We are a small machine builder. We make robot arms and complete cells to order, one customer at a time, mostly for suppliers of washing-machine parts. We need a fenced robotic work cell in which one arm handles concrete counterweights while two others weld steel frames on a two-axis positioner.

1. About 12 cells a year. Aim for a works cost of 300,000 euros each, bought drives and controls included.
2. The handling arm carries 210 kg at its flange, tool included. Flange: ISO 9409-1-125-6-M10.
3. It takes counterweights from a pallet, weighs them and seats them on a tub of 510 mm diameter. The pallet is 1,170 x 1,050 mm, with four stacks of 14 at a pitch of 586 x 530 mm. A counterweight is 580 x 525 x 68 mm, weighs 12 kg, and has a 46 mm rim and slanted corners. None may drop if air or power fails.
4. Both welding arms work on one frame at once. Each carries a 10 kg torch, its centre of gravity 150 mm out from the flange and 100 mm off its axis. Flange: ISO 9409-1-50-4-M6. The 25 mm torch cable must not catch on the work. Customers fit and connect the torches.
5. One welding arm must reach 600 mm past the positioner's turning axis.
6. The positioner carries 400 kg, centred up to 200 mm above the table and 150 mm off its axis. It tilts 90 degrees both ways and turns a full circle.
7. Each torch draws up to 300 A, both at once, without harm to the machinery.
8. Torches return to a seam within 0.3 mm.
9. Floor space is 4.7 x 4.0 m with the gate shut. Fixed parts stay under 3.0 m, and the cell under 7 t without work. The floor is flat concrete, without pits.
10. Guards reach at least 2.0 m above the hall floor, with no gap over 180 mm beneath. The gate can't be opened while an arm moves. Anyone inside can get out without key or power.
11. Supplies are 400 V three-phase and air at 6 bar, from one long side.

---

**What the numbers ask for**

The hardest load is 210 kg (2,060 N) on a stretched handling arm. The positioner comes next: 400 kg centred 320 mm above its tilt axis, since the table top lies 120 mm above that axis. The welding arms carry little, but need a free way for a cable and a steady stand. Twelve cells a year rule out dies and moulds.

**Fitting three arms into 4.7 m**

| Choice | Taken | Rejected | Why it loses |
|---|---|---|---|
| Floor plan | Welding row in front, handling behind | Everything in one row | 2,535 (welding row) + 1,170 (pallet) + 771 (arm foot) + 640 (tub table) = 5,116 mm before any clearance |
| Ground | Box-tube frame under 10 mm plate | Solid 60 mm slab | 4.17 x 3.495 x 0.06 m x 7,850 kg/m³ = 6.9 t for the slab alone |
| Welding arms | One long, one short | Two short | The short wrist gets 409 mm past the turning axis; 600 is asked |
| Heavy shoulder | Drive and spring balancer | Drive alone | The load alone takes more than the drive's rating |
| Gate lock | Spring locks, power frees | Power locks | It lets go in a power cut, while arms may still be slowing |

The second welding arm stays short because it weighs 145 kg against 250, which helps the cost. The platform stands on eight M16 floor studs. A raised deck carries the heavy arm and the cabinets, and cables cross beneath it through lined holes in its beams.

**The heavy shoulder**

With the upper arm 76 degrees forward, the flange lies up to 2.558 m out from J2. The load's moment is 2,060 x 2.558 = 5,270 N m, before any link is counted. Motor and reducer give 30 x 218 x 0.8 = 5,230 N m.

Three nested springs, 67 N/mm together, are therefore squeezed as the arm leans. At full lean they are 370 mm shorter than free: 67 x 370 = 25 kN on a 245 mm lever, or 6.1 kN m. At middle lean they help less, so the worst case lies there. I estimate about 5,000 N m left for J2, still to be tested.

The wrist motors sit above the elbow. Moving the J5 and J6 motors, 10 kg each, to the wrist adds about 20 x 9.81 x 1.25 = 245 N m, more than the 230 N m in hand. Three shafts, one inside another, drive the wrist instead. The two inner ones end in splines, so the wrist unbolts as a unit.

**A wrist with a hole through it**

The torch cable runs inside the welding forearm, lies open for about 220 mm, then passes a 30 mm way in wrist head and flange. Shafts down the middle would block it. Two 150 W motors lie below the cable and drive J5 and J6 by toothed belts in a side arm. Both welding arms share this wrist, which makes 24 a year from one set of patterns. That choice comes from the cost aim.

**Torque, axis by axis**

Rated output is motor torque x ratio x 0.8.

| Axis | Static need, N m | Rated, N m |
|---|---|---|
| Heavy J1 | none on a level floor | 4,800 |
| Heavy J2 | about 5,000 (estimate) | 5,230 |
| Heavy J3 | 3,120 from the load, plus the forearm | 5,230 |
| Heavy J4, J5 | 443 with the load centred at the flange | 1,616 |
| Heavy J6 | load up to 0.39 m off axis | 808 |
| Welding J1 | none on a level floor | 695 |
| Long J2 / small J2 | about 1,040 / 560 with 12 kg (estimates) | 1,104 / 580 |
| Long J3 / small J3 | 159 / 97 from the torch, plus the forearm | 1,104 / 580 |
| Welding J4, J5 | 98 N x 0.26 m = 25.5 | 83, 31 |
| Welding J6 | 98 N x 0.1 m = 10 | 19 |
| Tilt | 3,924 N x 0.353 m = 1,390 | 1,920 |
| Turn | 3,924 N x 0.15 m = 590 | 695 |

Five motor sizes cover all twenty axes. Each motor has a brake and an absolute encoder.

**Holding a torch still**

Each welding arm stands on a 356 x 8 mm tube, 531 mm high. At the long arm's peak J2 torque of 2,760 N m, the tube's bending moves the stretched wrist by 0.12 mm; a 168 x 8 tube would give 1.2 mm. Seats are milled after welding, and the arms and positioner are pinned to them.

**Gripping a ring between its neighbours**

The stacks stand only 6 and 5 mm apart, so no finger fits between their flat sides. Four fingers close on the slanted corners, where there is room. Each has a 49 mm groove for the 46 mm rim, with sloped edges that lead it in. The lip carries the weight by its shape. Springs keep 900 N on the jaws without air; a ring at 3 g pushes with 12 x 9.81 x 3 = 353 N.

A 3D camera hangs from a beam behind the pallet, tilted 27 degrees from plumb toward the stacks.

**Keeping 600 A out of the bearings**

The current leaves the table through an 800 A rotary collector, a copper bar and a slip ring, all insulated from the castings. At its bolt holes the 32 x 6 bar has (32 - 9) x 6 = 138 mm², so it carries 4.3 A/mm².

**Pieces and how they are made**

| Family | Material | Process | What that asks of the shape |
|---|---|---|---|
| Arm bases, turrets, upper arms; heavy elbow and wrist; positioner castings | Ductile iron | Sand cast, milled, drilled | Core openings, raised seats |
| Heavy forearm, welding elbows and wrists, hoods | Aluminium A356 | Sand cast | Light where it hangs far out |
| Platform, deck, pedestals, riser | S235 | Sawn or cut, welded | Machine seats milled afterwards |
| Portal, tool stand, tables | Aluminium profile | Sawn, drilled | Butt joints, slot nuts |
| Wheels and pinions | 42CrMo4 | Turned, hobbed | Through bores; pinions add a keyway |
| Balancer springs | Spring steel, 1,800 MPa | Coiled, shot-peened, preset | Ground ends on stepped seats |
| Gripper fingers, cable caps | PA12 | Sintered from powder | Grooves and bosses without tooling |
| Cabinets | DC01, S235 | Laser cut, folded, welded | Painted empty |
| Fence | S235 tube, polycarbonate | Sawn, welded; panes cut | Panels held by four screws |

Motors, reducers, bearings, tool changer, gripper body, clamps, scales, camera, safety controller, welding sources and welding curtains are bought.

**Cables, stops and the gate**

The heavy arm's harness rises through J1 and loops outside in conduit. The welding harnesses run mostly inside the arms. A stop first brakes the drives; 0.8 s later, two relays per cabinet remove the torque. The lock gets power to open only with torque off and all axes at rest. An escape button releases the lock by hand from inside.

**Building and servicing it**

1. Weld and paint the ground frames, then anchor the platform.
2. Build each arm from its base outward: reducer, next link, then the motor with its gear on.
3. Place the cabinets, lift in the positioner and arms, then build the stations.
4. Put up the fence, hang the welding curtains, connect the cables and prove every stop.

Most motors come off from outside once their covers are removed. The short arm's J1 motor is fitted from below, so that arm is lifted off first. Most of the larger reducers have grease points; the small arm and the welding wrists are greased for life.

**Check against the brief**

1. *Cost:* not costed; the full parts list and the labour have to be priced against the 300,000 euros before release. The shared wrist, sand patterns, few drive sizes and sawn profiles serve it.
2. *210 kg:* to be tested. The flange is met, with six M10 on a 125 mm circle. J2 has about 5% in hand with the load centred at the flange. Every 100 mm further out adds 206 N m, so long loads must be lighter or stay closer in.
3. *Counterweights:* reach met; the farthest stack is 2.0 m from J1, and the wrist centre reaches 2.65 m. Holding without air or power, by changer and gripper alike, is to be tested, and so are weighing and seating on the tub. Changing the pallet is missed until the fence has a second gate.
4. *Torches:* static wrist torque met, and the flange too, with four M6 on a 50 mm circle. Both arms reach the frame: the turning axis lies 1,033 mm from the short arm's J1 and 1,052 mm from the long one's, and their wrists reach 1,442 and 2,272 mm. Catching of the cable's open stretch is to be tested. Both J2 margins are thin and to be tested. The sources stand unconnected.
5. *Reach past the axis:* met; 1,220 mm for the bare arm, though the short arm's pedestal begins at 808 mm.
6. *Positioner:* torque and travel met, with ±110 degrees of tilt using this fixture and ±240 of turn. The table is rated at 400 kg, since 500 would hold only within 140 mm of the turning axis. The reducers' bearing loads are to be confirmed with their supplier.
7. *Current:* collector and slip ring are rated 800 A for 600 A. The copper bar's heating isn't shown, and has to be worked out for the torches' duty; if it runs too hot, the bar must be thicker. Paint insulates, so the table's top, the fixture's feet and the fixture plate under each pillar are masked for painting and stay bare; contact through these joints is to be tested.
8. *0.3 mm:* to be tested.
9. *Size and mass:* size met; 4,205 x 3,560 mm with supply tails, 2,660 mm high. Mass met as drawn, 6.19 t (partly estimated), but to be worked out again with the new way out: filling the free floor space takes up to 3.8 m² x 78.5 kg/m² = 0.3 t of floor plate, plus longer beams and fence.
10. *Guards:* height and gap met; the lowest top edge is the door's at 2,210 mm, and the largest gap beneath is 140 mm. Locking is to be tested, in automatic mode and in teaching. Arms that move at 250 mm/s with the gate open, under an enabling switch, would miss the brief. The safety controller therefore asks for the locked gate in teaching too, with the pendant used from outside, which makes fine points slower to teach. Escape is missed: the lock and bolt open by hand from inside, but no way from the middle of the cell to the gate is 300 mm wide. A wheeled welding source would leave only 215 mm before the weighing station's legs, so both sources are slim ones, set by the side fences. But the tub table still stands 260 mm from the positioner's plinth. The weighing station and tub table must move until the whole way is at least 500 mm wide, the usual least for a way that is seldom used; the floor space leaves 495 mm in length and 440 mm in width for that. The cables clipped to its floor need a ramped cover.
11. *Supplies:* met from the rear for cabinets and air, missed for the welding sources: the way of their mains leads to the rear has to be worked out with the new floor plan.

Trade-offs that remain:

- The arms can reach past the fence, so safety-rated zone limits must hold them back.
- Only about 360 mm is free between the gate posts and the weighing station. A pallet truck can't enter, so changing the pallet is missed, and larger service work needs panels off. The fence behind the pallet must get a second gate, locked like the first and wide enough for a fork-lift to change the pallet. A fence post stands behind the pallet, and the safety controller's plug has no pin left for a second lock, so the rear bays and that wiring have to be worked out.
- The clear 2 mm panes are no welding screen. Opaque curtains therefore come with the cell as a kit: they hook over the panels from outside, reach down to the platform and are drawn aside for teaching. The model below doesn't show them.
- The platform is 3.5 m wide in one piece, or up to 3.9 m with the new way out, and travels as a wide load.
- Some cables bend tighter than usual at the ends of travel. This stays open: their runs must get longer loops or wider bends before release.

The model below doesn't yet have the new way out, the pallet's gate, the welding sources' mains leads or the eased cable runs. I won't release it before these are in place.

design.py (build123d, millimetres) builds the pieces and their assembly, and ends with product, the parts list, where each made piece names the folder of its shop programs. Part 1 of 7:

FILE: design.py
"""Fenced cell: a 210 kg handling arm, two arc-welding arms and a two-axis positioner."""
import math
from collections import defaultdict, namedtuple
from contextlib import contextmanager
from functools import cache, partial

from build123d import *


X, Y, Z = Vector(1, 0, 0), Vector(0, 1, 0), Vector(0, 0, 1)
CUT = Mode.SUBTRACT

# ---------------------------------------------------------------- materials and finishes
IRON, CAST_ALU, STEEL, SHEET = "ductile iron", "aluminium A356", "mild steel S235", "steel DC01"
ALLOY, SHAFTING, STRONG_STEEL = "alloy steel 42CrMo4", "hardened shaft steel", "structural steel S355"
ALU, EXTRUDED = "aluminium 6061-T6", "aluminium 6063-T6"
RACE_STEEL, CASE_STEEL = "bearing steel 100Cr6", "case-hardening steel 16MnCr5"  # where needles run: 60 HRC
YELLOW, GRAPHITE, BLACK, WHITE = "#f0dc00 paint", "#46474b paint", "#1b1b1d paint", "#e4e4e4 paint"
GREEN, SLATE, DECK_GREY, LIGHT = "#447000 paint", "#747888 paint", "#707072 paint", "#c6c7cc paint"
RED, COPPER, BRIGHT, DARK_STEEL = "#b81418 plastic", "#d98b78 paint", "steel", "blackened steel"

# ---------------------------------------------------------------- screws and fits
PITCH = {3: 0.5, 4: 0.7, 5: 0.8, 6: 1, 8: 1.25, 10: 1.5, 12: 1.75, 16: 2, 20: 2.5, 24: 3}
CLEARANCE = {3: 3.4, 4: 4.5, 5: 5.5, 6: 6.6, 8: 9, 10: 11, 12: 13.5, 16: 17.5, 20: 22}
HEAD = {3: 5.5, 4: 7, 5: 8.5, 6: 10, 8: 13, 10: 16, 12: 18, 16: 24, 20: 30}  # ISO 4762
SOCKET = {3: 2.5, 4: 3, 5: 4, 6: 5, 8: 6, 10: 8, 12: 10, 16: 14, 20: 17}
COUNTERBORE = {3: 6.5, 4: 8, 5: 10, 6: 11, 8: 15, 10: 18, 12: 20, 16: 26, 20: 33}
SCREW_LENGTHS, NOT_STOCKED = (5, 6, 8, 10, 12, 14, 16, 18, 20, 25, *range(30, 75, 5), *range(80, 210, 10)), {(4, 14), (4, 16), (5, 12), (6, 16), (6, 20), (10, 35)}
WASHERS, RIVET_NUTS = {6: (24, 2), 8: (24, 2), 16: (30, 3)}, {5: 7, 6: 9}  # captive washers: diameter, thickness; holes of the nuts
PLAY, PRESS, SNUG, SHRINK = 0.04, 0.012, 0.02, 0.04  # off a pin; on a shaft (m5); off a bearing's seat (N7); off the bore of a hub that is shrunk on hot
LIGHT_PRESS, SLIDING, RACEWAY = 0.005, 0.03, 0.006  # on a shaft under small bearings (k5); on a bearing's seat (F6); off a journal under needles (h5)
# Screws of the arms and the positioner are grade 12.9 and go in with thread locker; the faces of gear cases, reducers and motors get liquid sealant.

# ---------------------------------------------------------------- servo motors and reducers
# wall: the plate that a motor is screwed to; reach: its shaft; torques in N m
Motor = namedtuple("Motor", "name square long cap wall shaft reach pilot circle screw rated peak rpm kg amps awg plug")
SERVO_5500 = Motor("Servo 5500 W", 174, 185, 32, 32, 32, 70, 114, 200, 12, 30, 100, 4000, 23, 13, 12, "M23 12")
SERVO_2700 = Motor("Servo 2700 W", 130, 145, 24, 20, 24, 42, 110, 145, 8, 12, 40, 5200, 10, 6.5, 16, "M23 12")
SERVO_1800 = Motor("Servo 1800 W", 100, 125, 28, 20, 19, 40, 80, 115, 6, 6.3, 19, 6000, 5, 4.2, 18, "M23 12")
SERVO_400 = Motor("Servo 400 W", 60, 74, 16, 12, 11, 27, 50, 70, 4, 1.3, 3.9, 6000, 1.4, 1.3, 22, "Micro-Fit 2x6")
SERVO_150 = Motor("Servo 150 W", 40, 60, 14, 8, 8, 19, 30, 46, 3, 0.48, 1.4, 6000, 0.55, 0.6, 24, "Micro-Fit 2x6")
MOTORS = (SERVO_5500, SERVO_2700, SERVO_1800, SERVO_400, SERVO_150)
MOTOR_PILOT, SOCKET_HIGH = 2, 4
Key = namedtuple("Key", "wide proud screw")  # DIN 6885: width and height over the shaft; the screw in the shaft's end
KEYS, KEY_TOP_PLAY = {32: Key(10, 3, 10), 24: Key(8, 3, 8), 19: Key(6, 2.5, 6)}, 0.3
SUNK_MOTORS = ("long J1", "small J1", "long J5", "small J5", "long J6", "small J6", "turn")  # their seats lie too deep to be cut from the motor's side
LOW_MOTORS = ("long J2",)  # close over a table, which leaves the cutter room for a narrow land only
# d, high: over all; carrier: its diameter, and that of the case's pilot; step: depth of both pilots; offset: of the input from the axis
Reducer = namedtuple("Reducer", "name kind d high carrier step case_screw out_screw count out_circle hollow offset bore ratio kg")
RV_520 = Reducer("Reducer 520", "hollow cycloidal", 520, 100, 460, 3, 12, 16, 12, 360, 130, 160, 32, 200, 105)
RV_325 = Reducer("Reducer 325", "cycloidal", 325, 100, 265, 3, 12, 16, 12, 210, 0, 0, 32, 218, 48)
RV_230 = Reducer("Reducer 230", "hollow cycloidal", 230, 65, 190, 3, 8, 10, 12, 160, 40, 0, 45, 101, 15)
RV_205 = Reducer("Reducer 205", "cycloidal", 205, 60, 165, 3, 8, 10, 12, 125, 0, 0, 17, 101, 11.5)
RV_250 = Reducer("Reducer 250", "hollow cycloidal", 250, 60, 210, 3, 8, 10, 6, 165, 50, 77, 19, 138, 17)
RV_222 = Reducer("Reducer 222", "cycloidal", 222, 75, 182, 3, 8, 12, 12, 130, 0, 0, 24, 200, 17)
RV_190 = Reducer("Reducer 190", "hollow cycloidal", 190, 65, 150, 3, 8, 10, 10, 110, 30, 84, 24, 115, 11)
RV_160 = Reducer("Reducer 160", "hollow cycloidal", 160, 56, 130, 3, 6, 8, 12, 90, 30, 71, 19, 115, 6.5)
RV_170 = Reducer("Reducer 170", "hollow cycloidal", 170, 40, 144, 3, 5, 6, 12, 124, 50, 56, 11, 80, 4)
WAVE_84 = Reducer("Reducer 84", "hollow strain wave", 84, 28, 68, 2, 3, 4, 8, 44, 10, 0, 14, 50, 0.7)
WAVE_J6 = Reducer("Wrist reducer", "face-gear and hollow strain wave", 84, 28, 68, 2, 3, 4, 8, 44, 30, 0, 8, 50, 0.8)
REDUCERS = (RV_520, RV_325, RV_230, RV_205, RV_250, RV_222, RV_190, RV_160, RV_170, WAVE_84, WAVE_J6)
LOBED, LOBE_WALL = (RV_190, RV_160), 7  # their motors stand beside the bore, and drive a centre gear from a lobe of the case
EFFICIENCY, CASE_GRIPS = 0.8, {8: 46, 6: 39}  # cases with these screws are counterbored for one length
Flange = namedtuple("Flange", "circle count screw spigot recess deep")  # spigot h8; recess and pin hole H7, the pin of the screws' size
TOOL_FLANGES = {RV_205: Flange(125, 6, 10, 160, 80, 8), WAVE_J6: Flange(50, 4, 6, 63, 31.5, 6)}  # ISO 9409-1-125-6-M10 and ISO 9409-1-50-4-M6
# Grease inlet and outlet beside the motor, from the reducer's axis; the small arm and the welding wrists are greased for life
GREASE_PORTS = {"heavy J1": ((-110, -150), (-60, 200)), "heavy J2": ((99, 40), (99, -40)), "heavy J3": ((-99, 40), (-99, -40)), "long J1": ((28, -85), (-21, 88)),
                "long J2": ((-50, 45), (-50, -45)), "long J3": ((-50, 45), (-50, -45)), "tilt": ((77, 0), (-77, 0)), "turn": ((-20, 80), (-20, -80))}
BEARINGS = {"6003": (17, 35, 10), "6006": (30, 55, 13), "6009": (45, 75, 16), "NA4906": (30, 47, 17), "NU1012": (60, 95, 18)}  # bore, outside, width
NEEDLES = {"HK1712": (17, 23, 12), "HK3020": (30, 37, 20), "HK5022 RS": (50, 58, 22)}  # RS: with a lip seal; they run on h5
SHAFT_SEALS = {17: (23, 3), 30: (37, 4), 45: (62, 7), 65: (85, 10)}  # shaft: outside, width

# ---------------------------------------------------------------- arms: x forward, y to the left, z up from the foot
# out, up: J2 from J1; upper: J2 to J3; rise: J3 to the forearm's axis; fore: to the wrist centre; hand: to the flange
# pose and ranges count from the upright upper arm and the forearm square to it; J2 forward and J3 upward are positive
Arm = namedtuple("Arm", "name foot facing out up upper rise fore hand pose ranges speeds payload")
HEAVY = Arm("heavy", (2660, 2240, 329), 180, 312, 670, 1075, 225, 1280, 215, (0, -7, -0.5, -20, -9, 0),
            ((-185, 185), (-60, 76), (-79, 233), (-360, 360), (-125, 125), (-360, 360)), (120, 105, 110, 140, 140, 220), 210)
LONG = Arm("long", (3445, 590, 750), 180, 75, 425, 840, 215, 1340, 90, (0, -16, -41, 0, -65, 0),
           ((-170, 170), (-100, 160), (-85, 190), (-200, 200), (-180, 180), (-450, 450)), (210, 210, 265, 420, 450, 720), 12)
SMALL = Arm("small", (1360, 590, 750), 0, 75, 450, 640, 195, 700, 90, (0, -20.5, -38.5, 0, -72, 90),
            ((-170, 170), (-90, 145), (-85, 190), (-190, 190), (-180, 180), (-450, 450)), (260, 240, 260, 430, 450, 720), 12)

# heavy arm; a seat is where a reducer's case lies along its axis
H_FOOT, H_FOOT_HIGH, H_PLATE = (771, 610), 35, (800, 660, 30)
H_FOOT_BOLTS = [(sx * x, sy * y) for x, y in ((290, 225), (245, 268)) for sx in (-1, 1) for sy in (-1, 1)]
H_FOOT_DOWELS = [(-340, -240), (340, 240)]
H_J1_SEAT, H_J2_SEAT, H_J3_SEAT, H_J4_SEAT, H_J5_SEAT = 285, -42, 100, 975, -72
H_J6_SEAT = HEAVY.hand - RV_205.high
H_TABLE = H_J1_SEAT + SERVO_5500.wall
H_BOX_BACK, H_BOX_WIDE, H_BOX_MID, H_BOX_TOP, H_BOX_ROOF, H_NOSE = -420, 376, 135, 240, 25, 26
H_HUB_WALL, H_HUB_POCKET, H_LOW_HUB, H_TOP_HUB = 30, 256, (350, 226), (330, 280)  # hubs: diameter, outer face
H_ARM_ROWS = [(50, -154, 158, 64, 222, (30, 30, 60, 40)), (310, -126, 184, 70, 234, (34, 44, 56, 36)),
              (720, -104, 180, 146, 252, (28, 30, 46, 26)), (1040, -150, 154, 174, 274, (24, 24, 44, 26))]  # z, x from and to, y from and to, bevels
H_ARM_WALL, H_CABLE_HOLES = 14, ((5, 345), (28, 660))
H_ARM_BOSSES = [(middle + side * x, face, z) for middle, x, face, z in ((12, 88, 238, 235), (26, 86, 257, 690), (20, 88, 266, 815)) for side in (-1, 1)]  # for dress packs
H_TURRET_PADS, H_PAD_HIGH = [(-145, 382, 90, 36), (-258, 470, 36, 60), (-200, 334, 90, 24), (56, 334, 80, 24)], 6  # for lifting and mounting: x, z and size
H_GEAR_CASE = (105, 125, 195, 235)  # motor face, case's rim, its floor, forearm's flange
H_CASE_OUTLINE = [(-140, 140), (-140, -5), (-67, -62), (-67, -139), (67, -139), (67, -62), (140, -5), (140, 140)]
H_CASE_SCREWS = [(0, 129), *[(side * y, z) for y, z in ((105, 129), (129, 29), (88, -20), (39, -128)) for side in (-1, 1)]]  # clear of the lands that the motors seal on
H_CASE_DOWELS, H_KEEPER_CIRCLE = [(-122, 0), (122, 0)], 90
H_OIL_PLUGS = [(55, 127, 90, 19), (-55, 127, 90, 19), (-48.5, -94, 210, 13)]  # filler, vent and drain: y, z, direction, wall
H_FOREARM_D, H_FOREARM_FLANGE, H_FOREARM_CIRCLE, H_FOREARM_PADS = 170, 250, 228, (440, 600, 760)
H_BARREL, H_BARREL_FACE, H_LID_THICK, H_LID_CIRCLE, H_LID_SPIGOT = 140, 58, 10, 126, (108, 12)
H_J5_SKIRT, H_J5_RINGS = 24, [(228, 7), (222, 10), (200, 17), (172, 23), (145, 34)]  # the J5 housing laps over its reducer, and steps down to the barrel: diameter, and height from the seat
H_YOKE_SIDE = (74, 90, 108)  # gear case on the yoke: inner face, floor, rim
H_YOKE_SCREWS = [(-50, 0), (5, 52), (5, -52), (126, 48), (126, -48)]
# Mechanical stops of J1 to J3 meet this far past the ranges
OVERRUN = 2
H_STOP_BOLT, H_STOP_RADIUS = (20, 36, 40), 372  # thread, diameter, height; one hangs under the turret's nose
SWING_PIVOT, SWING_STOP, SWING_PIN = 284, (150, 30, 25), (12, 16)  # J1 turns more than once round: its bolt swings a bar against one of two others; the pin's thread and shoulder
J2_POST, J2_BUFFER, J2_LUGS = (24, 235, 56), (50, 20), (-60, 44)  # a post through the upper arm (angle, radius, diameter) meets buffers on two lugs of the turret
J3_LUG, J3_LUG_RADII, J3_LUG_LAP, J3_PAD = 12, (186, 234), (135, 151), 10  # a padded lug on the upper arm (half its angle) meets a dog on the elbow
# wrist gearing
MODULE, BACKLASH, PINION_TEETH, GEAR_WIDE, GEAR_HUB, IDLER_TEETH = 2, 0.16, 36, 16, 7, 27
IDLER_STEP = MODULE * IDLER_TEETH
Shaft = namedtuple("Shaft", "d bore start end wheel teeth angle")  # angle: of its motor about the forearm, from the left
WRIST_SHAFTS = {4: Shaft(45, 37, 168, 1000, 168, 60, 45), 5: Shaft(30, 23, 148, 1019, 148, 60, 135), 6: Shaft(17, 0, 112, 1037, 128, 30, 270)}
SHAFT_BUSHES, BUSH_SUNK = {4: "HK3020", 5: "HK1712"}, 26  # the bushes lie past the hubs that are shrunk on the tubes' ends
J4_TUBE, STEADY_AT, STEADY_LONG, MESH_SHIM = (48, 40), 580, 25, 0.5  # the steady bush halves the J6 shaft's span, so that it runs well below whirling
J4_COLLAR, J4_GREASE = (65, 18), (70, 15)  # the seal's land, which is wider than the input gear; grease ways: radius, and depth behind the reducer
# The J5 and J6 shafts end in involute splines. The wrist has stub shafts of its own, whose sleeves slide off these when it is unbolted.
Spline = namedtuple("Spline", "teeth long sleeve grip")  # sleeve: its diameter; grip: the length that is shrunk on the stub
SPLINES, SPLINE_MODULE, SPLINE_PLAY, SPLINE_GAP = {5: Spline(35, 18, 38, 20), 6: Spline(19, 16, 22, 18)}, 0.8, 0.06, 1
NECK_LONG, NECK_TAPER, NECK_COVE = 9, 6, 2  # the hob runs out over a neck behind the teeth
WHEEL_WASHER, END_PLAY, STUB_BEARING = (14, 4), 0.2, 1168  # thrust washers: over the shaft's diameter, and the gap that they fill; front of the J5 stub's needle bearing
YOKE_SHAFT, CARTRIDGE_D, CARTRIDGE_FOOT = 17, 50, 29
MITRES = {"large": (30, 29, 37.5, 44), "small": (17, 15, 22.5, 27)}  # bore; toe, heel and back from the apex
MITRE_TEETH = {"large": 25, "small": 18}
# balancer: x from its pivot toward the rod's eye
BAL_PIVOT, BAL_PIN, BAL_Y = (-335, 600), (-246, -27), 150
BAL_D, BAL_BORE, BAL_BACK, BAL_FRONT, BAL_HALF, BAL_CHEEK = 300, 272, -160, 335, 164, 38
BAL_PAD = (BAL_FRONT - 35, 0, 158)  # for a lifting eye
BAL_GAP, BAL_EYE, BAL_SHIM = 3, 50, 2.5  # shims take up the gaps to the cast cheeks and the fork
BAL_PIN_D, BAL_PIN_HEAD, BAL_BUSH, BAL_CAP_CIRCLE = 50, 12, "HK5022 RS", 292
BAL_ROD_D, BAL_ROD, BAL_EYE_D, BAL_EYE_REACH, BAL_STUD = 50, 420, 104, 92, (24, 70)  # the stud is tightened to 100 kN, four times the springs' pull
BAL_PISTON, BAL_STEP, BAL_END_WALL = (260, 40), 8, 28  # piston and end wall have a step for each spring, which centres it
GUIDE, GUIDE_FLANGE, GUIDE_SUNK, GUIDE_PILOT, GUIDE_CIRCLE, GUIDE_BUSH = (70, 165), (100, 12), 40, 20, 85, (55, 40)  # two bushes 125 apart take the sag: 1.1 kN, 0.6 MPa
BAL_SPRINGS = {"outer": (22, 262, 5.25), "middle": (18, 210, 6.75), "inner": (14, 166, 8.25)}  # wire, outside, active coils
BAL_SPRING_WIRE = dict(grade="54SiCrV6, hardened and tempered to 1800 MPa", ground=True, shot_peened=True, preset=True)
BAL_SPRING_FREE, BAL_SPRING_FITTED = 560, 420  # 67 N/mm together: 9.1 kN with the arm upright, 25 kN and 6.1 kN m with it leaning out
# tool: z from the flange
SWIVEL_BORE, SWIVEL_HIGH, SWIVEL_ARM, SWIVEL_ANGLE = 156, 16, 24, 300
SWIVEL_AIR, CHANGER_AIR, GRIPPER_AIR, FITTING_HIGH, VALVE_HIGH = (RV_205.d / 2 + SWIVEL_ARM, 0, 4), (35, 118, 40), (60, 118, 55), 16, 18
CHANGER_D, CHANGER_GROOVE, CHANGER_HALF, CHANGER_PORT, ADAPTER_THICK, GRIPPER = 180, 174, 65, (0, 215, 40), 25, (120, 290, 125)
ADAPTER_D, JAW_THICK, JAW_WIDE, JAW_STROKE, JAW_BAR = 212, 20, 70, 25, (232, 282)  # the bar that carries a jaw's two fingers: from and to
RING, RING_RIM, RING_BORE, RING_FLATS = (580, 525, 68), 46, 410, (160, 110)
# The fingers close on the ring's four slanted flanks: there the stacks on the pallet leave room for them, open or shut.
FLANK, FINGER_SPAN = math.atan2(RING[0] / 2 - RING_FLATS[0], RING[1] / 2 - RING_FLATS[1]), 156
JAW_REACH = RING[0] / 2 - (FINGER_SPAN - RING_FLATS[1]) * math.tan(FLANK)
FINGER_WIDE, FINGER_LONG, FINGER_LIP, FINGER_STEPS = 40, 88, 12, ((52, 30), (33, 56), (20, 88))  # the steps of a finger's back: thickness, height
FINGER_SCREWS = ((42, 0), (10, 0))  # through the heel, and through the whole finger
RIM_PLAY, FINGER_LEAD = 3, (7, 4)  # the cast rim's room in the groove; lip and shoulder fall away outside a flat land, and lead in a rim that lies 5 off
GRIPPER_FOOT, GRIPPER_NECK = (170, 110, 14), 20  # a tool rest's fork passes between the adapter and the body

# welding arms
W_FOOT, W_FOOT_HIGH, W_FOOT_BOLT, W_FOOT_DOWELS = 343, 22, 146, [(-114, -156), (114, 156)]
# motor: of J2 and J3; beside: the way from each of these axes to its motor, leaning forward from the upright; sockets: their turn; clip: of the cables on the elbow
Build = namedtuple("Build", "j1_seat j2 motor j2_seat j3 beside sockets clip low_hub top_hub rows")
WELDERS = {
    "long": Build(238, RV_190, SERVO_2700, -40, RV_190, (180, 0), (-90, -90), (120, -200), (216, -178), (192, -150),
                  [(40, -90, 90, -175, -110, 22), (230, -122, 84, -190, -118, 28), (420, -140, 76, -186, -112, 28),
                   (610, -122, 62, -170, -106, 26), (800, -74, 70, -147, -88, 18)]),
    "small": Build(255, RV_160, SERVO_1800, -35, RV_160, (-90, 135), (0, 90), (112, -122), (176, -162), (160, -142),
                   [(30, -78, 74, -158, -92, 30), (175, -124, 60, -192, -92, 47), (320, -132, 44, -198, -92, 50),
                    (465, -109, 40, -182, -90, 43), (610, -60, 52, -138, -82, 25)])}
W_J3_SEAT, W_J4_SEAT, W_HUB_WALL, W_ARM_WALL, W_TABLE = -15, 235, 18, 8, 20
LONG_J1_ANGLE = 166  # of its motor about the axis
W_DOME, W_ELBOW_PAD, LONG_BOSSES = (25, 0, 150), (40, -18, -99), [(-20, -111, 280), (-45, -106, 470)]  # on the small base, on the small elbow, and on the long upper arm
W_DRUM, W_DRUM_LONG, W_CAP_LONG, W_CAP_EDGE = 192, 70, 38, 12  # the cap's round edge clears the upper arm with J3 folded back
W_CAP_SCREWS = [(-61, 61), (61, 61), (-44, -75)]
W_WRIST = (-425, -275)  # the wrist's motor case, from the wrist centre
W_WRIST_CIRCLE, W_J4_WASHER = 88, (14, 2)  # the J4 carrier's inner circle of screws, which a key reaches through the case; hardened washers spare the aluminium
W_CASE_ROWS = [(-420, -68, 84, -76, 62, (36, 12, 36, 36)), (-312, -72, 84, -76, 66, (38, 12, 38, 38)), (W_WRIST[1], -62, 76, -74, 60, (34, 12, 34, 34))]
W_SIDE_ARM, W_SIDE_SPAN = (66, 74, 99), (-58, 42)  # J5's seat, floor and rim of the belt channel; its lower and upper edge at the knuckle
# Both wrist motors lie under the torch cable's way, and their belts run one over the other in the side arm
Belt = namedtuple("Belt", "centres teeth floor long")  # teeth: of the driven pulley
W_BELTS, W_MOTORS_DOWN, W_MOTOR_PULLEY = {5: Belt(320, 32, 74, 720), 6: Belt(379, 20, 87, 819)}, 38, 20
W_BELT_PITCH, W_BELT_WIDE, W_BELT_BACK = 3, 9, 1.4
W_ROLLER_AT, W_ROLLER_D, W_ROLLER_THROW = (24, -22), 32, 5  # a belt's tensioner, from its motor
W_KNUCKLE, W_LAP = -115, 40  # the side arm ends there, and the knuckle laps onto it
W_SIDE_SCREWS, W_KNUCKLE_SCREWS = [(-394, -4), (-175, -28), (-175, 51)], [(-100, -32), (-100, 47), (42, 0)]
W_LAP_SCREWS = [(x, z) for x in (-145, -125) for z in (W_SIDE_SPAN[0] + 10, W_SIDE_SPAN[1] - 11)]
W_WINDOW, W_WINDOW_AT, W_WINDOW_SCREWS = (108, 48), -348, [(-59, 0), (59, 0)]
W_NOSE_SCREWS, W_NOSE_BORE, W_CORE_WAY = [(43, 42), (-34, -51)], 104, (182, -145)
W_TORCH_TUBE, W_GENERATOR, W_FACE_GEAR, W_GROMMET_WAYS = 34, 40, 53, (-8, 16)  # diameters in the head; heights of the torch cable and the harness at J4
W_HEAD_BACK, W_HEAD_SIDE, W_HEAD_D, W_HEAD_BORE, W_HEAD_COVER, W_HEAD_SCREWS = -46, -44, 80, 58, 2, 69
PINION_BEARING, CAP_D = (16, 5), W_HEAD_BORE  # outside and width; bore of the sealing caps
W_STOP_RADIUS, STOP_BOLT, W_BOX_TOP = 172, (16, 28, 60), {"long": 170, "small": 215}  # a bolt under the turret meets one on the base just past J1's range
COVER = 3  # flat covers

# positioner: z from its feet; it tilts about y
POSITIONER, TILT_UP, TILT_SEAT, TURN_SEAT = (2393, 595, 570), 350, 335, 38
TILT_RANGE, TURN_RANGE, TILT_SPEED, TURN_SPEED = (-135, 135), (-240, 240), 120, 190
P_FEET, P_FOOT_BOLT = ((-325, -195), (145, 275)), 205
P_STAND, P_CHEEK, P_SOCKET_UP, P_GROMMET_UP = (-325, -262), (-251, -221), 75, 186
P_COVER_SCREWS, P_FOOT_HIGH, P_SPOT_FACE = [(x, z) for x in (-76, 76) for z in (45, 390)], 42, (18, 28)  # the feet's holes are spot-faced from behind: bore, diameter
# return of the welding current
COLLECTOR_HIGH, COLLECTOR_SCREWS, COLLECTOR_LUG = 22, [(-38, -14), (-38, 14)], (0, -40)
SLIP_RING, SLIP_LUG, BRUSH_AT, BAR_WIDE, BAR_THICK = (90, 170, 6), (55, -200), (42, -52), 32, 6
TABLE_D, TABLE_THICK, TABLE_CIRCLE, TABLE_RIM_CIRCLE, TABLE_DOWELS, TABLE_RECESS = 500, 25, 300, 440, 270, (113, 6)
FIXTURE, FIXTURE_POST, FIXTURE_CORNER, FIXTURE_RAIL = (380, 370, 12), 110, (170, 165), 62

# ---------------------------------------------------------------- the cell
PLATFORM, FLOOR_THICK, PLATFORM_TUBE = (4170, 3495), 10, (100, 50, 3)
ANCHOR_IN, ANCHOR_HOLE = 30, 22  # each beam stands on two M16 floor studs, whose washers and nuts go on through its open ends
FLOOR = PLATFORM_TUBE[1] + FLOOR_THICK
FLOOR_PLATE = (PLATFORM[0] / 2, PLATFORM[1] / 3)
DECK_X, DECK_Y, DECK_TUBE, DECK_THICK = (2045, 4055), (1235, 3285), (120, 220, 5), 20
DECK_STRIPS = (("Deck edge plate", 140), ("Deck field plate", 545), ("Deck middle plate", 680), ("Deck field plate", 545), ("Deck rear plate", 140))
DECK_TOP = FLOOR + DECK_TUBE[1] + DECK_THICK
PEDESTAL, PEDESTAL_TUBE, PEDESTAL_TOP, PEDESTAL_BOLT, PLATE_THICK = 450, (356, 8, 531), 360, 183, 20
FACED, UNFACED, HEAVY_UNFACED, CLAMP_WINDOW = 1, 240, 520, (150, 150)  # the machines' seats are milled flat round a middle that holds them on the table
PLINTH, PLINTH_AT, PLINTH_TUBE, PEDESTAL_PLINTH_TUBE = (1620, 740), (2400, 570), (50, 90, 3), (50, 100, 3)
RISER_FOOT, RISER_TOP, RISER_HIGH, RISER_WALL, RISER_WEB = (700, 740, 15), (490, 620), 366, 15, 190
POST, POST_HIGH, POST_FOOT = (40, 60, 3), 2200, (110, 110, 12)
FENCE_X, FENCE_Y = (100, 1348, 2596, 4144), (55, 1313, 2561, 3435)
BAYS = {"1200": 1208, "1500": 1508, "820": 824, "door": 1160}
STILE, RAIL, PANEL_HIGH, PANEL_UP, PANE_THICK = (20, 30, 2), (20, 20, 2), 2050, 140, 2
DOOR_OPEN, DOOR_HINGES, LOCK_UP = 29, (300, 1650), 800
DOOR_BOLT, BOLT_THROW, BOLT_GRIPS = ((-65, 60), 30, (22, 38)), 25, ((30, 26), (45, 12))  # its spans; place and diameter of the outer and the inner grip
GRIP_SLOT = (44, 18)  # the inner grip's way through the door's pane, behind the handle
LOCK_MOUTH, LOCK_PLAY, LOCK_PIN, LOCK_THROW = 14, 2, (3, 10), 12  # the locking pin's place and diameter
PORTAL_X, PORTAL_Y, PORTAL_HIGH, GUARD_Y, GUARD_HIGH = (410, 1995), 3190, 2600, 2635, 1055
CAMERA_BRACKET, CAMERA_TILT, CAMERA_DROP = (300, 42, 62, 4), 27, 40  # bracket: width, both legs, thickness
CAMERA_BEND = Axis((0, 0, 3 * CAMERA_BRACKET[3]), X)
STAND_X, STAND_Y, STAND_HIGH, STAND_FOOT, STAND_ARM = (2200, 3050), 3230, 1290, (160, 100, 20), 365
# A parked gripper hangs by its adapter on two holders, with its jaws under the stand's arm.
RESTS, REST, REST_SEAT = ((2835, 840), (3280, 760)), (84, 270, 8), 200  # x and height of each pair; a holder's width, reach and thickness; the tool's axis from the arm's
REST_PINS, REST_PIN_D, REST_APART = 194, 8, 260  # two pins locate the adapter
REST_GUIDE, REST_RIB = (56, 100, 44), (180, 56, 8)
NEST_AT, NEST_TABLE, NEST_LEGS, NEST_HIGH = (1620, 1520), (640, 640, 15), 260, 590
NEST_LINER, TUB_STOP, TUB_STOP_AT, DATUM_AT = (506, 12), (104, 36, 70), (135, 272), (-292, 196)  # the stop: its direction and radius
STATION_AT, STATION_LEGS, STATION_HIGH, STATION_RAILS = (805, 1740), 295, 1170, (550, 780, 1150)
PALLET_AT, PALLET, STACK, STACK_STEP = (1057, 2640), (1170, 1050, 144), 14, (586, 530)
CABINET_X, CABINET_Y, CABINET, CABINET_WALL, CABINET_FLOOR, FAN_BOX = 3495, (2982, 2333, 1667), (450, 600, 510), 2, 8, 80
FAN_BOX_LIP, FAN_BOX_SCREWS = 32, (240, 225)  # the box is screwed on by two lips, and comes off for the transformer
DOOR_FAN_AT, CLIP_PAD = (228, -60), (44, 20, 10)
CLIP_PAD_SCREW, CLIP_EAR = 7, 10  # a pad's one thread, from its middle; a clip's screw, from the rim of its bore
SOURCES_AT = ((290, 290), (3850, 290))  # slim ones by the side fences, clear of the way to the gate
BRACE_SLOPE, TUB, HINGE_OUT, DOOR_GAP = 55, (510, 403), 42, 6
WORK, WORK_WINDOW, WORK_AT, WORK_UP, WORK_PINS = (182, 138, 12), (110, 62), (-30, 54), 138, [(-73, 0), (0, -50), (73, 0), (0, 50)]
WORK_FOOT, WORK_FOOT_UP, WORK_STOP, WORK_STOPS = (-146, 6), 38, (74, WORK_UP + 8, 10), (-4, 28)  # a leg of the frame ends in a foot, on a low pillar
CLAMP_PIVOT, CLAMP_OPEN, CLAMP_GRIP = (26, 24), {"Toggle clamp": 85, "Low toggle clamp": 30}, 86  # heights count from the clamped face; the low clamp opens until its lever meets the plate
CLAMP_HEIGHTS = {"Toggle clamp": WORK_UP + WORK[2], "Low toggle clamp": WORK_FOOT_UP + WORK[2]}
CLAMP_ARMS = {"Clamp arm": (56, (44, 30), 0), "Long clamp arm": (135, (92, 36), 0), "Upright clamp arm": (120, (14, 44), 90)}  # reach; root and slope of the grip
CLAMPS = [("Toggle clamp", "Clamp arm", (90, 22), 0), ("Toggle clamp", "Clamp arm", (102, 112), 0), ("Toggle clamp", "Long clamp arm", (138, -104), -50),
          ("Toggle clamp", "Upright clamp arm", (-84, -114), -90), ("Low toggle clamp", "Clamp arm", (-146, -50), -90)]
HATCHES = {"Cabinet small hatch": ((140, 200), (-140, -185), 2), "Cabinet wide hatch": ((220, 130), (-105, 225), 5), "Cabinet roof plate": ((190, 580), (122, 0), 2)}  # size, place, screws along an edge
CABINET_VENTS, VENT_D, VENT_DOWN = range(30, 211, 15), 10, 35  # a row of holes under the roof's edge
BOARD_PLUGS = {"J1": (-38, 27), "J2": (-14, 27), "J4": (8, 27), "J5": (28, 27), "J3": (-40, -26), "J6": (10, -26)}  # pin 1 of each
CHAIN_BUS = ["TEST_A", "TEST_B", "RUN_A", "RUN_B", "MOVE", "GND"]  # from the safety controller to every stop board
CHAIN_REPORTS = [net for k in (1, 2, 3) for net in (f"STOP{k}_A", f"STOP{k}_B", f"CHECK{k}")]  # back to it: 1 is a board's own, 2 and 3 come from the cabinets behind
CHAIN_IN, CHAIN_OUT = CHAIN_BUS + CHAIN_REPORTS, CHAIN_BUS + CHAIN_REPORTS[3:]
BOARD, BOARD_HOLES, UNIT_EAR = (110, 70, 1.6), [(-50, -30), (50, -30), (50, 30), (-50, 30)], 16
UNITS = {  # sold as, finish, kg, size, ribs
    "Operator panel": ("operator panel 24 V with two-channel stop button, start, reset and pilot lights", BLACK, 0.9, (480, 90, 22), 0),
    "Breaker": ("main breaker 400 V 16 A with shrouded terminals and a shaft to the door", BLACK, 0.8, (70, 70, 100), 0),
    "Breaker handle": ("lockable door-coupling handle, which frees the door only when off", BLACK, 0.2, (70, 70, 30), 1),
    "Door latch": ("quarter-turn cabinet latch with tongue", BLACK, 0.2, (70, 36, 16), 0),
    "Safety controller": ("safety controller 24 V, PL e, with test pulses, monitored reset, delayed outputs, a two-pole lock output and relay monitoring", "#d8b820 plastic", 0.4, (100, 45, 90), 0),
    "Gate station": ("slim gate station 24 V: two-channel stop button, reset, start, mode key and socket for a teach pendant", SLATE, 0.6, (250, 40, 46), 0),
    "Door fan": ("filter fan 24 V 12 W", "#68686a plastic", 1.2, (270, 70, 34), 8),
    "Servo amplifier": ("eight-axis servo amplifier 400 V, 100 A peak an axis, with brake outputs and safe torque off", "#d8b820 plastic", 18, (330, 150, 300), 9),
    "Processor unit": ("robot processor unit with two-channel safe zone, speed and standstill monitoring, safe fieldbus, I/O and a 24 V supply whose outputs are fused at 2 A", "#d8b820 plastic", 4, (130, 150, 280), 3),
    "Transformer": ("enclosed three-phase transformer 400 V, 7.5 kVA, with thermal cut-out and an auxiliary output fused at 6 A", DARK_STEEL, 45, (400, 300, 66), 2)}
TERMINAL_DEEP, TERMINALS = 15, {"Operator panel": (-150, 0), "Breaker handle": (0, 0), "Door fan": (100, 0), "Transformer": (40, 125)}  # they pass the wall
# on a cabinet's door: x to the right, y up, z out from the front frame
DOOR_THICK, BREAKER_AT, BREAKER_DEEP, BREAKER_SHAFT, LATCH_AT, TONGUE_LONG = 3, (-230, 20), 60, 8, (-70, -150), 89
CABINET_HINGE, CABINET_HINGES, HINGE_PIN = (301, 6), (-170, 170), 10  # x and z of the axis, heights, length of the pins
CABINET_OPENS = {"small": 90, "heavy": 35, "long": 90}  # the heavy arm's base stands before the middle door, which is lifted off for more room
EARTH_STUDS = {"supply earth": (-60, -30), "transformer earth": (-60, -5), "amplifier earth": (-60, 20), "floor earth": (-60, -170)}  # one lead each
STUD_FLANGE, RING_THICK, GATE_STATION_UP = 6, 1, 1330
BATTERIES = {"Battery case": ("D", 1.1, (70, 150, 70)), "Small battery case": ("AA lithium", 0.2, (56, 96, 24))}  # cells, kg, size
BATTERY_GLAND, GRIPPER_PINS = 10, [(0, -48), (0, 48)]

# motor hoods: x and y spans, height, corner bevel, screws, cable notch
HOOD_WALL, HOOD_ROOF, HOOD_FOOT = 5, 8, 5
HOODS = {"Heavy J1 hood": ((-235, 100), (-105, 96), 330, 14, [(-247, 0), (112, -50)], ((-200, 60), (85, 110), (-1, 230))),
         "Heavy J2 hood": ((-125, 112), (-115, 115), 236, 30, [(0, -127), (0, 127)], ((-140, -110), (-60, 60), (-1, 190))),
         "Small J2 hood": ((-131, 62), (-62, 62), 167, 18, [(-89, -73), (-89, 73)], ((-140, -119), (-36, 36), (-1, 130)), ((-24, 42), (50, 70), (50, 150))),
         "Small J3 hood": ((-56, 124), (-56, 124), 164, (16, 68, 60, 68), [(0, -67), (-67, 0)], ((52, 130), (-70, 14), (-1, 150))),
         "Tilt motor hood": ((-105, 105), (-190, 116), 188, (60, 60, 18, 18), [(-117, 0), (117, 0)])}
# The long arm's turret hood: its outline from the side, and how far it stands out at its front, middle and back, at the foot and at the roof
LONG_HOOD, LONG_HOOD_X, LONG_HOOD_OUT = ((184, 408), (164, 458), (116, 488), (-124, 488), (-190, 446)), (184, 0, -190), ((236, 252, 186), (238, 208, 134))
LONG_HOOD_SCREWS = [(-167, 160), (161, 135)]
LONG_DRUM, LONG_CAP = (-96, 103, -98, 112, (52, 52, 56, 26)), (58, (-90, 84, -70, 118, (44, 30, 70, 22)))  # section of the long elbow; length and rear section of its cap
LONG_COVER_AT, LONG_COVER_FEET = (172, -165), [(-25, 87), (25, 87)]
LONG_COVER = [(0, -78, 84, -122, 76, 24), (124, -78, 84, -122, 76, 24), (152, -36, 46, -76, 36, 14)]
W_BOX_BACK, W_BOX_MID = -215, 92

# cable ways
CONDUIT, CONDUIT_BORE, CONDUIT_HOLE, CLAMP_HIGH, GROMMET_HOLE, DUCT_HOLE, LINER_D = 39, 29, 56, 56, 30, 40, 50
H_ARM_PADS = [((-76, 184), 242), ((38, 850), 274)]  # for the conduit: x and z, face
CONDUIT_BRACKET, BRACKET_DROP = (96, 12), 86  # width and thickness; it holds the lower clamp before the hub, near J2
H_BOX_MOUTH, H_SHELF_CLAMP, H_SHELF_TOP = (108, 305, 395), (258, -15, -150), -130
SOCKET_WINDOW, SOCKET_SCREWS, SOCKET_DEEP, PLUG_DEEP = (112, 35), [(-65, -16), (65, 16)], 28, 76  # rectangular connector, size 24B
DUCTS, DUCT_UP, LANES = {"positioner": 3400, "long": 3570, "signals": 3700, "small": 3820}, 110, {"positioner": 1140, "signals": 1060, "small": 1000}
SUPPLY_Y, MAINS_WAYS = 3560, {"long": ("long", 1, 2, 3), "heavy": ("positioner", 2, 3), "small": ("small", 3)}  # mains and air come from behind: duct, and the beams passed
DECK_WINDOW, DECK_WINDOW_AT, ENTRY_X, ENTRIES = (120, 400), (520, 50), -150, {"arm": -140, "axes": -60, "mains": -5, "in": 50, "out": 105}


# ================================================================ features
def frame(at=(0, 0, 0), z=Z, x=None):
    return Location(Plane(Vector(at), x_dir=x or (Y if abs(z.X) > 0.9 else X), z_dir=z))


def circle(d, count, start=None):
    """Evenly spaced points; they straddle the x axis unless a start angle is given."""
    turns = [math.radians(360 * k / count + (180 / count if start is None else start)) for k in range(count)]
    return [(d / 2 * math.cos(a), d / 2 * math.sin(a)) for a in turns]


def corners(x, y):
    return [(-x, -y), (x, -y), (x, y), (-x, y)]


def leaning(centre, angle, out, ahead=0):
    """x and z of a point that lies out along a ray, and ahead of it; the ray leans forward from the upright by angle."""
    sin, cos = math.sin(math.radians(angle)), math.cos(math.radians(angle))
    return centre[0] + out * sin + ahead * cos, centre[1] + out * cos - ahead * sin


def across(axis, at):
    """The sketch plane square to an axis; its coordinates are the other two, in the order x, y, z."""
    return Plane.YZ.offset(at) if axis == X else Plane.XZ.offset(-at) if axis == Y else Plane.XY.offset(at)


def prism(axis, sketch, span, edge, mode):
    with BuildPart(mode=Mode.PRIVATE) as feature:
        extrude(across(axis, min(span)) * sketch, amount=max(span) - min(span), dir=axis)
        if edge:
            ends = feature.faces().sort_by(Axis((0, 0, 0), axis))
            fillet(ends[0].edges() + ends[-1].edges(), edge)
    add(feature.part, mode=mode)


def disc(axis, d, span, at=(0, 0), edge=0, mode=Mode.ADD):
    with BuildSketch(mode=Mode.PRIVATE) as section:
        with Locations(at):
            Circle(d / 2)
    prism(axis, section.sketch, span, edge, mode)


def slab(axis, outline, span, r=0, edge=0, mode=Mode.ADD):
    with BuildSketch(mode=Mode.PRIVATE) as section:
        Polygon(*outline, align=None)
        if r:
            fillet(section.vertices(), r)
    prism(axis, section.sketch, span, edge, mode)


def block(x, y, z, r=0, axis=Z, edge=0, mode=Mode.ADD):
    """Each size is (from, to), or one number for a centred width; r rounds the edges along axis."""
    x, y, z = [s if isinstance(s, tuple) else (-s / 2, s / 2) for s in (x, y, z)]
    u, v, span = (y, z, x) if axis == X else (x, z, y) if axis == Y else (x, y, z)
    slab(axis, [(u[0], v[0]), (u[1], v[0]), (u[1], v[1]), (u[0], v[1])], span, r, edge, mode)


def web(axis, eyes, span, edge=0, mode=Mode.ADD):
    """The outline that a band takes round circles (u, v, radius), listed anticlockwise; one of negative radius presses on it from outside."""
    normals = [math.atan2(b[1] - a[1], b[0] - a[0]) - math.acos((a[2] - b[2]) / math.dist(a[:2], b[:2])) for a, b in zip(eyes, eyes[1:] + eyes[:1])]

    def rim(eye, angle):
        return eye[0] + eye[2] * math.cos(angle), eye[1] + eye[2] * math.sin(angle)

    with BuildSketch(mode=Mode.PRIVATE) as section:
        with BuildLine():
            for k, eye in enumerate(eyes):
                come, go = normals[k - 1], normals[k]
                ThreePointArc(rim(eye, come), rim(eye, come + (go - come) % math.copysign(math.tau, eye[2]) / 2), rim(eye, go))
                Line(rim(eye, go), rim(eyes[(k + 1) % len(eyes)], go))
        make_face()
    prism(axis, section.sketch, span, edge, mode)


def turned(axis, profile, at=(0, 0, 0), mode=Mode.ADD):
    """A revolve of (diameter, place along the axis) points."""
    side = Y if axis == X else X
    with BuildSketch(Plane(Vector(at), x_dir=side, z_dir=side.cross(axis)), mode=Mode.PRIVATE) as section:
        Polygon(*[(d / 2, along) for d, along in profile], align=None)
    revolve(section.sketch, Axis(at, axis), mode=mode)


def sleeve(d, bore, span, lead=0, mode=Mode.ADD):
    """A ring or pin along z, with lead-in chamfers."""
    a, b = span
    outside = [(d - 2 * lead, a), (d, a + lead), (d, b - lead), (d - 2 * lead, b)] if lead else [(d, a), (d, b)]
    inside = [(bore + 2 * lead, b), (bore, b - lead), (bore, a + lead), (bore + 2 * lead, a)] if lead and bore else [(bore, b), (bore, a)]
    turned(Z, outside + inside, mode=mode)


def lofted(axis, rows, wall=0, mode=Mode.ADD):
    """A smooth body through rows (place, u from and to, v from and to, corner radius); with wall, the room inside it."""
    sections = []
    for at, u0, u1, v0, v1, r in rows:
        with BuildSketch(across(axis, at), mode=Mode.PRIVATE) as section:
            with Locations(((u0 + u1) / 2, (v0 + v1) / 2)):
                RectangleRounded(u1 - u0 - 2 * wall, v1 - v0 - 2 * wall, max(r - wall, 3))
        sections.append(section.sketch.face())
    loft(sections, mode=mode)


def bevelled(u0, u1, v0, v1, bevel, inset=0):
    """A rectangle with its corners cut off: all alike, or each by its own size, anticlockwise from (u0, v0)."""
    a, b, c, d = [size - 0.6 * inset for size in (bevel if isinstance(bevel, tuple) else [bevel] * 4)]
    u0, u1, v0, v1 = u0 + inset, u1 - inset, v0 + inset, v1 - inset
    return [(u0 + a, v0), (u1 - b, v0), (u1, v0 + b), (u1, v1 - c), (u1 - c, v1), (u0 + d, v1), (u0, v1 - d), (u0, v0 + a)]


def faceted(axis, rows, wall=0, mode=Mode.ADD):
    """A body of flat facets through rows (place, u from and to, v from and to, bevel); with wall, the room inside it."""
    sections = []
    for at, *sizes in rows:
        with BuildSketch(across(axis, at), mode=Mode.PRIVATE) as section:
            Polygon(*bevelled(*sizes, wall), align=None)
        sections.append(section.sketch.face())
    rims = [[edge @ 0 for edge in face.outer_wire().order_edges()] for face in sections]
    facets = [Face(Wire.make_polygon([a[k - 1], a[k], b[k], b[k - 1]])) for a, b in zip(rims, rims[1:]) for k in range(len(a))]
    add(Solid(Shell([sections[0], *facets, sections[-1]])), mode=mode)


def tooth_flank(teeth, module, backlash, r, tooth, side):
    """The point at radius r on one side of an involute tooth of 20 degrees; the first tooth lies on +x."""
    pitch_r = module * teeth / 2

    def involute(radius):
        angle = math.acos(min(pitch_r * math.cos(math.radians(20)) / radius, 1))
        return math.tan(angle) - angle

    angle = math.tau * tooth / teeth + side * ((math.pi * module / 2 - backlash) / (2 * pitch_r) + involute(pitch_r) - involute(r))
    return r * math.cos(angle), r * math.sin(angle)


def spur_teeth(teeth, span, module=MODULE, backlash=BACKLASH):
    pitch_r, flank = module * teeth / 2, partial(tooth_flank, teeth, module, backlash)
    base, tip, root = pitch_r * math.cos(math.radians(20)), pitch_r + module, pitch_r - 1.25 * module
    foot = max(base, root)
    with BuildSketch(mode=Mode.PRIVATE) as section:
        with BuildLine(mode=Mode.PRIVATE) as tooth:
            for side in (-1, 1):
                ThreePointArc(*[flank(r, 0, side) for r in (foot, (foot + tip) / 2, tip)])
                if foot > root:
                    Line(flank(root, 0, side), flank(foot, 0, side))
            ThreePointArc(flank(tip, 0, -1), (tip, 0), flank(tip, 0, 1))
            Line(flank(root, 0, 1), flank(root, 1, -1))
        make_face([edge.rotate(Axis.Z, 360 * k / teeth) for k in range(teeth) for edge in tooth.edges()])
    prism(Z, section.sketch, span, 0, Mode.ADD)


# Holes and seats are stated once, at the joint that they serve, and go into both pieces from there.
Drilling = namedtuple("Drilling", "at along d deep kind wall", defaults=[None])  # kind: plain, blind, counterbore, reamed, dowel (reamed and blind) or tapped; wall: a thin one that it passes
# A machined face (its diameter; None: all of that plane) with bores (diameter, depth); back: faced through its bore; spigot: (diameter, height, diameter cleared round it)
Seat = namedtuple("Seat", "at out face steps back spigot")
HOLES, SEATS = defaultdict(dict), defaultdict(dict)


def tap_drill(hole):
    """Diameter and depth of the hole under a thread."""
    return round(hole.d - PITCH[hole.d], 1), hole.deep + 2 * PITCH[hole.d]

def machine(name):
    """Bores the seats and drills the holes of the piece that is being built."""
    bores = [Solid.make_cylinder(d / 2, deep, Plane(seat.at, z_dir=-seat.out)) for seat in SEATS[name].values() for d, deep in seat.steps]
    for bore in bores:
        add(bore, mode=CUT)
    for seat in SEATS[name].values():
        if seat.spigot:
            d, high, clear = seat.spigot
            with BuildSketch(Plane(seat.at, z_dir=-seat.out), mode=Mode.PRIVATE) as round_it:
                Circle(clear / 2)
                Circle(d / 2, mode=CUT)
            extrude(round_it.sketch, amount=high, mode=CUT)
    for kinds in (("counterbore",), ("plain", "blind", "reamed", "dowel", "tapped")):
        holes = [drill_shape(h.d, h.deep, h.kind).moved(frame(h.at, h.along, Plane(h.at, z_dir=h.along).x_dir)) for h in HOLES[name].values() if h.kind in kinds]
        if holes:
            add(holes, mode=CUT)


@cache
def drill_shape(d, deep, kind):
    with BuildPart(mode=Mode.PRIVATE) as hole:
        if kind == "tapped":
            core, end = tap_drill(Drilling(None, None, d, deep, kind))
            turned(Z, [(0, 0), (d, 0), (d, deep), (core, deep), (core, end), (0, end + 0.3 * core)])
        elif kind in ("blind", "dowel"):
            turned(Z, [(0, 0), (d, 0), (d, deep), (0, deep + 0.3 * d)])
        else:
            sleeve(d, 0, (0, deep))
    return hole.part.solid()


# ================================================================ list of pieces
PIECES, MAKERS = {}, {}


def made(name, material, finish, **more):
    def listed(maker):
        PIECES[name], MAKERS[name] = dict(folder=name.lower().replace(" ", "_"), material=material, finish=finish, **more), maker
        return maker
    return listed


def bought(name, sold_as, finish=None, kg=None, **more):
    def listed(maker):
        PIECES[name], MAKERS[name] = dict(bought=sold_as, **more), maker
        PIECES[name].update({key: value for key, value in (("finish", finish), ("grams", kg and round(kg * 1000))) if value})
        return maker
    return listed


# ================================================================ standard parts and drive units
def make_screw(size, length, washer=None):
    with BuildPart() as part:
        lead, head = min(0.12 * size, 0.6), HEAD[size]
        turned(Z, [(0, -length), (size - 2 * lead, -length), (size, lead - length), (size, 0), (head, 0), (head, 0.9 * size), (0.88 * head, size), (0, size)])
        with BuildSketch(Plane.XY.offset(size)):
            RegularPolygon(SOCKET[size] / 2, 6, major_radius=False)
        extrude(amount=-0.55 * size, mode=CUT)
        if washer:
            sleeve(washer[0], 0, (-washer[1], 0))
    return part.part


def thread(male, size, start, end):
    """A bought part's thread along its z."""
    return {"male": male, "d": size, "pitch": PITCH[size], "from": [0, 0, start], "to": [0, 0, end]}


def make_ring(d, bore, span, lead=0):
    with BuildPart() as part:
        sleeve(d, bore, span, lead)
    return part.part


def make_bearing_ring(number, inner):
    """A ball bearing's row of balls is drawn as a rib on the inner ring, which runs in the outer ring's groove"""
    bore, outside, wide = BEARINGS[number]
    play = 0 if inner else 0.1
    race, ball = bore + 0.32 * (outside - bore) + play, 0.4 * wide + play
    rib = [(race + out, (wide + side * ball) / 2) for side in (-1, 1) for out in (3, 0)[::side]] if number.isdigit() else []
    back = [(bore, wide), (bore, 0)] if inner else [(outside - 0.6, wide), (outside, wide - 0.3), (outside, 0.3), (outside - 0.6, 0)]
    with BuildPart() as part:
        turned(Z, [(race, 0), *rib, (race, wide), *back])
    return part.part


def pilot_for(d):
    """A pilot that slides into a seat of this size; seats over 100 are milled, not bored, and need more play."""
    return d - (PLAY if d <= 100 else 0.1 if d <= 250 else 0.14)


def motor_flange(m):
    return round(m.square / 10)


def motor_socket(m):
    """Mouth of the keyed socket for power, brake and encoder."""
    return Vector(m.square / 2 + SOCKET_HIGH, 0, -0.75 * m.long)


def make_motor_stator(m):
    half, flat = m.square / 2, (m.circle / 2 - HEAD[m.screw] / 2 - 1) * math.sqrt(2) - m.square / 2
    with BuildPart() as part:
        block(m.square, m.square, (-motor_flange(m), 0), r=m.square / 10)
        slab(Z, [(half, -flat), (half, flat), (flat, half), (-flat, half), (-half, flat), (-half, -flat), (-flat, -half), (flat, -half)], (-m.long, -motor_flange(m)))
        turned(Z, [(0, 0), (pilot_for(m.pilot), 0), (pilot_for(m.pilot), MOTOR_PILOT - 1), (m.pilot - 1, MOTOR_PILOT - 0.5), (0, MOTOR_PILOT - 0.5)])
        disc(X, min(26, 0.36 * m.square), (half - 1, motor_socket(m).X), at=(0, motor_socket(m).Z))
        journal, air_gap, brake_room = m.shaft + 0.06, 0.5 * m.square + 1, 0.7 * m.square
        turned(Z, [(0, MOTOR_PILOT), (journal, MOTOR_PILOT), (journal, -0.15 * m.long), (air_gap, -0.15 * m.long), (air_gap, -0.7 * m.long),
                   (journal, -0.7 * m.long), (journal, -0.8 * m.long), (brake_room, -0.8 * m.long), (brake_room, -m.long), (0, -m.long)], mode=CUT)
        machine(f"{m.name} stator")
    return part.part


def make_motor_rotor(m):
    with BuildPart() as part:
        sleeve(m.shaft, 0, (-m.long - m.cap / 2, m.reach), lead=0.5)
        sleeve(0.5 * m.square, 0, (1 - 0.7 * m.long, -0.15 * m.long - 1))
        if m.shaft in KEYS:
            block((0, m.shaft / 2 + KEYS[m.shaft].proud), KEYS[m.shaft].wide, (m.wall + 4, m.reach - 2))
        machine(f"{m.name} rotor")
    return part.part


def make_motor_encoder(m):
    d, back = 0.85 * m.square, -m.long - m.cap
    with BuildPart() as part:
        turned(Z, [(m.shaft + 1, -m.long), (d, -m.long), (d, back + 0.4 * m.cap), (0.9 * d, back + 2), (0.55 * d, back + 2), (0.5 * d, back), (0, back),
                   (0, back + m.cap / 2 - 1), (m.shaft + 1, back + m.cap / 2 - 1)])
    return part.part


def shrunk(d):
    """Bore of a steel hub that is shrunk on, strained by 0.3% at most."""
    return d - min(SHRINK, 0.003 * d)


def bearing_seat(number):
    _, outside, wide = BEARINGS[number]
    return outside - SNUG, wide


INPUT_WAY = {RV_205: -4, WAVE_84: PLAY}  # the case's hole against the input gear, where the gear runs in the case's own bearings; elsewhere it passes freely


def gear_d(r):
    return round(1.25 * r.bore + 8)


def lobe_d(r):
    return gear_d(r) + 2 * LOBE_WALL


def gear_top(r):
    """A keyed input gear has an end wall over its motor's shaft, half as thick as the screw."""
    return next((m.reach - m.wall + KEYS[m.shaft].screw / 2 for m in MOTORS if m.shaft == r.bore and m.shaft in KEYS), 0.4 * r.high)


def keyway_top(shaft):
    return shaft / 2 + KEYS[shaft].proud + KEY_TOP_PLAY


def make_input_gear(r):
    with BuildPart() as part:
        if r.bore in KEYS:
            socket = (0, gear_top(r) - KEYS[r.bore].screw / 2)
            sleeve(gear_d(r), 0, (1.5, gear_top(r)), lead=0.5)
            sleeve(r.bore, 0, socket, mode=CUT)
            block((0, keyway_top(r.bore)), KEYS[r.bore].wide, socket, mode=CUT)
        else:
            sleeve(gear_d(r), shrunk(r.bore), (-1.5 if r is WAVE_84 else 1.5, gear_top(r)), lead=0.5)
        machine(f"{r.name} input gear")
    return part.part


def case_top(r):
    return r.high - r.step - 2


def make_reducer_case(r):
    with BuildPart() as part:
        pilot = pilot_for(r.carrier)
        turned(Z, [(r.hollow, 0.5 - r.step), (pilot - 1, 0.5 - r.step), (pilot, 1 - r.step), (pilot, 0), (r.d, 0), (r.d, case_top(r)),
                   (r.carrier + 0.06, case_top(r)), (r.carrier + 0.06, 1), (r.hollow, 1)])
        if r in LOBED:
            head = gear_top(r) + KEYS[r.bore].screw + 1
            disc(Z, lobe_d(r), (0, head + 3), at=(r.offset, 0))
            sleeve(r.carrier + 0.06, 0, (1, r.high), mode=CUT)
            disc(Z, gear_d(r) + 2, (0, gear_top(r) + 1), at=(r.offset, 0), mode=CUT)
            disc(Z, HEAD[KEYS[r.bore].screw] + 2, (0, head), at=(r.offset, 0), mode=CUT)
        disc(Z, gear_d(r) + INPUT_WAY.get(r, 2), (-r.step, 1), at=(r.offset, 0), mode=CUT)
        if r is WAVE_J6:
            sleeve(W_GENERATOR + 2, 0, (-r.step, 1), mode=CUT)
        machine(f"{r.name} case")
    return part.part


def carrier_name(r, tool):
    return f"{r.name} {'tool flange' if tool else 'carrier'}"


def make_reducer_carrier(r, tool=False):
    """Carrier with its cranks and discs, or flexspline with its hub; the teeth aren't drawn. tool: it ends in the arm's tool flange."""
    d, pilot, race, h = r.carrier - PLAY, pilot_for(r.carrier), r.carrier - 0.05 * r.d, r.high
    with BuildPart() as part:
        turned(Z, [(r.hollow, 1.5), (d, 1.5), (d, 0.48 * h), (race, 0.48 * h), (race, 0.82 * h), (pilot, 0.82 * h), (pilot, h - 0.5), (pilot - 1, h), (r.hollow, h)])
        sleeve(2 * r.offset + gear_d(r) + 1, max(2 * r.offset - gear_d(r) - 1, 0), (0, gear_top(r) + 1 + (KEYS[r.bore].screw if r.bore in KEYS and r not in LOBED else 0)), mode=CUT)
        if r is WAVE_J6:  # its wave generator, face gear and cable tube are drawn as one with the flange
            teeth, end = gear_d(r) / 2 + 1 - W_J6_SEAT, W_HEAD_BACK - W_HEAD_COVER - W_J6_SEAT
            turned(Z, [(r.hollow, 2), (W_GENERATOR, 2), (W_GENERATOR, teeth + 5), (W_FACE_GEAR, teeth + 5), (W_FACE_GEAR, teeth), (W_TORCH_TUBE, teeth), (W_TORCH_TUBE, end), (r.hollow, end)])
        if r is RV_205:  # an anvil reaches the input gear through it
            sleeve(CAP_D, 0, (gear_top(r) + 1, h), mode=CUT)
        if tool:
            flange = TOOL_FLANGES[r]
            sleeve(r.d, flange.spigot, (h - flange.deep, h), mode=CUT)
            turned(Z, [(0, h - flange.deep), (flange.recess, h - flange.deep), (flange.recess, h - 0.5), (flange.recess + 1, h), (0, h)], mode=CUT)
        machine(carrier_name(r, tool))
    return part.part


for m in MOTORS:
    unit = f"AC servo motor {m.name[6:]}, {m.rated} N m, {m.peak} N m peak, {m.rpm} rpm, with spring brake, battery-backed absolute encoder and shaft seal"
    unit += "; hybrid socket, 630 V 28 A, with a screened signal insert" if m.plug.startswith("M23") else "; 600 V socket"
    bought(f"{m.name} stator", unit, BLACK, 0.62 * m.kg)(partial(make_motor_stator, m))
    bought(f"{m.name} rotor", unit, BRIGHT, 0.24 * m.kg)(partial(make_motor_rotor, m))
    bought(f"{m.name} brake", unit, DARK_STEEL, 0.11 * m.kg)(partial(make_ring, 0.7 * m.square, m.shaft + 1, (-m.long, -0.8 * m.long)))
    bought(f"{m.name} encoder", unit, RED, 0.03 * m.kg)(partial(make_motor_encoder, m))
for r in REDUCERS:
    unit = f"{r.kind} reducer {r.d} x {r.high}, {r.ratio}:1, greased, with input bearings and a main bearing with oil seal"
    bought(f"{r.name} case", unit, BLACK, 0.3 * r.kg)(partial(make_reducer_case, r))
    bought(f"{r.name} carrier", unit, DARK_STEEL, 0.67 * r.kg)(partial(make_reducer_carrier, r))
    bought(f"{r.name} input gear", unit, BRIGHT, material=CASE_STEEL)(partial(make_input_gear, r))
    if r in TOOL_FLANGES:
        bought(f"{r.name} tool flange", unit, DARK_STEEL, 0.67 * r.kg)(partial(make_reducer_carrier, r, True))
    bought(f"{r.name} main bearing", unit, "chrome", material=RACE_STEEL)(partial(make_ring, r.carrier + 0.06, r.carrier - 0.05 * r.d + 0.06, (0.48 * r.high + 0.03, 0.82 * r.high - 0.03)))  # one ring with its oil seal
for number, (bore, outside, wide) in BEARINGS.items():
    kind = {"NU1012": "cylindrical roller bearing NU1012, greased, with sealing discs", "NA4906": "needle roller bearing NA4906, open", "6003": "ball bearing 6003-2RS C3"}
    unit = f"{kind.get(number, f'ball bearing {number}-2RS')}, {bore} x {outside} x {wide}"
    bought(f"Bearing {number} inner ring", unit, "chrome")(partial(make_bearing_ring, number, True))
    bought(f"Bearing {number} outer ring", unit, "chrome")(partial(make_bearing_ring, number, False))
for size, outside in RIVET_NUTS.items():  # drawn without the thin head and the bulge that setting raises behind the wall
    bought(f"Rivet nut M{size}", f"knurled blind rivet nut M{size}, flush", "zinc steel", material=STEEL, threads=[thread(False, size, -size / 2, -2 * size)])(partial(make_ring, outside, size, (-2 * size, 0)))
for size, (bore, outside, wide) in NEEDLES.items():
    bought(f"Needle bush {size}", f"drawn-cup needle bush {size}, {bore} x {outside} x {wide}", "chrome")(partial(make_ring, outside + 0.03, bore + 0.05, (0, wide)))
bought("Sealing cap", f"sealing cap {CAP_D} x 6", "black rubber", material="rubber NBR")(partial(make_ring, CAP_D + 0.1, 0, (0, 6)))
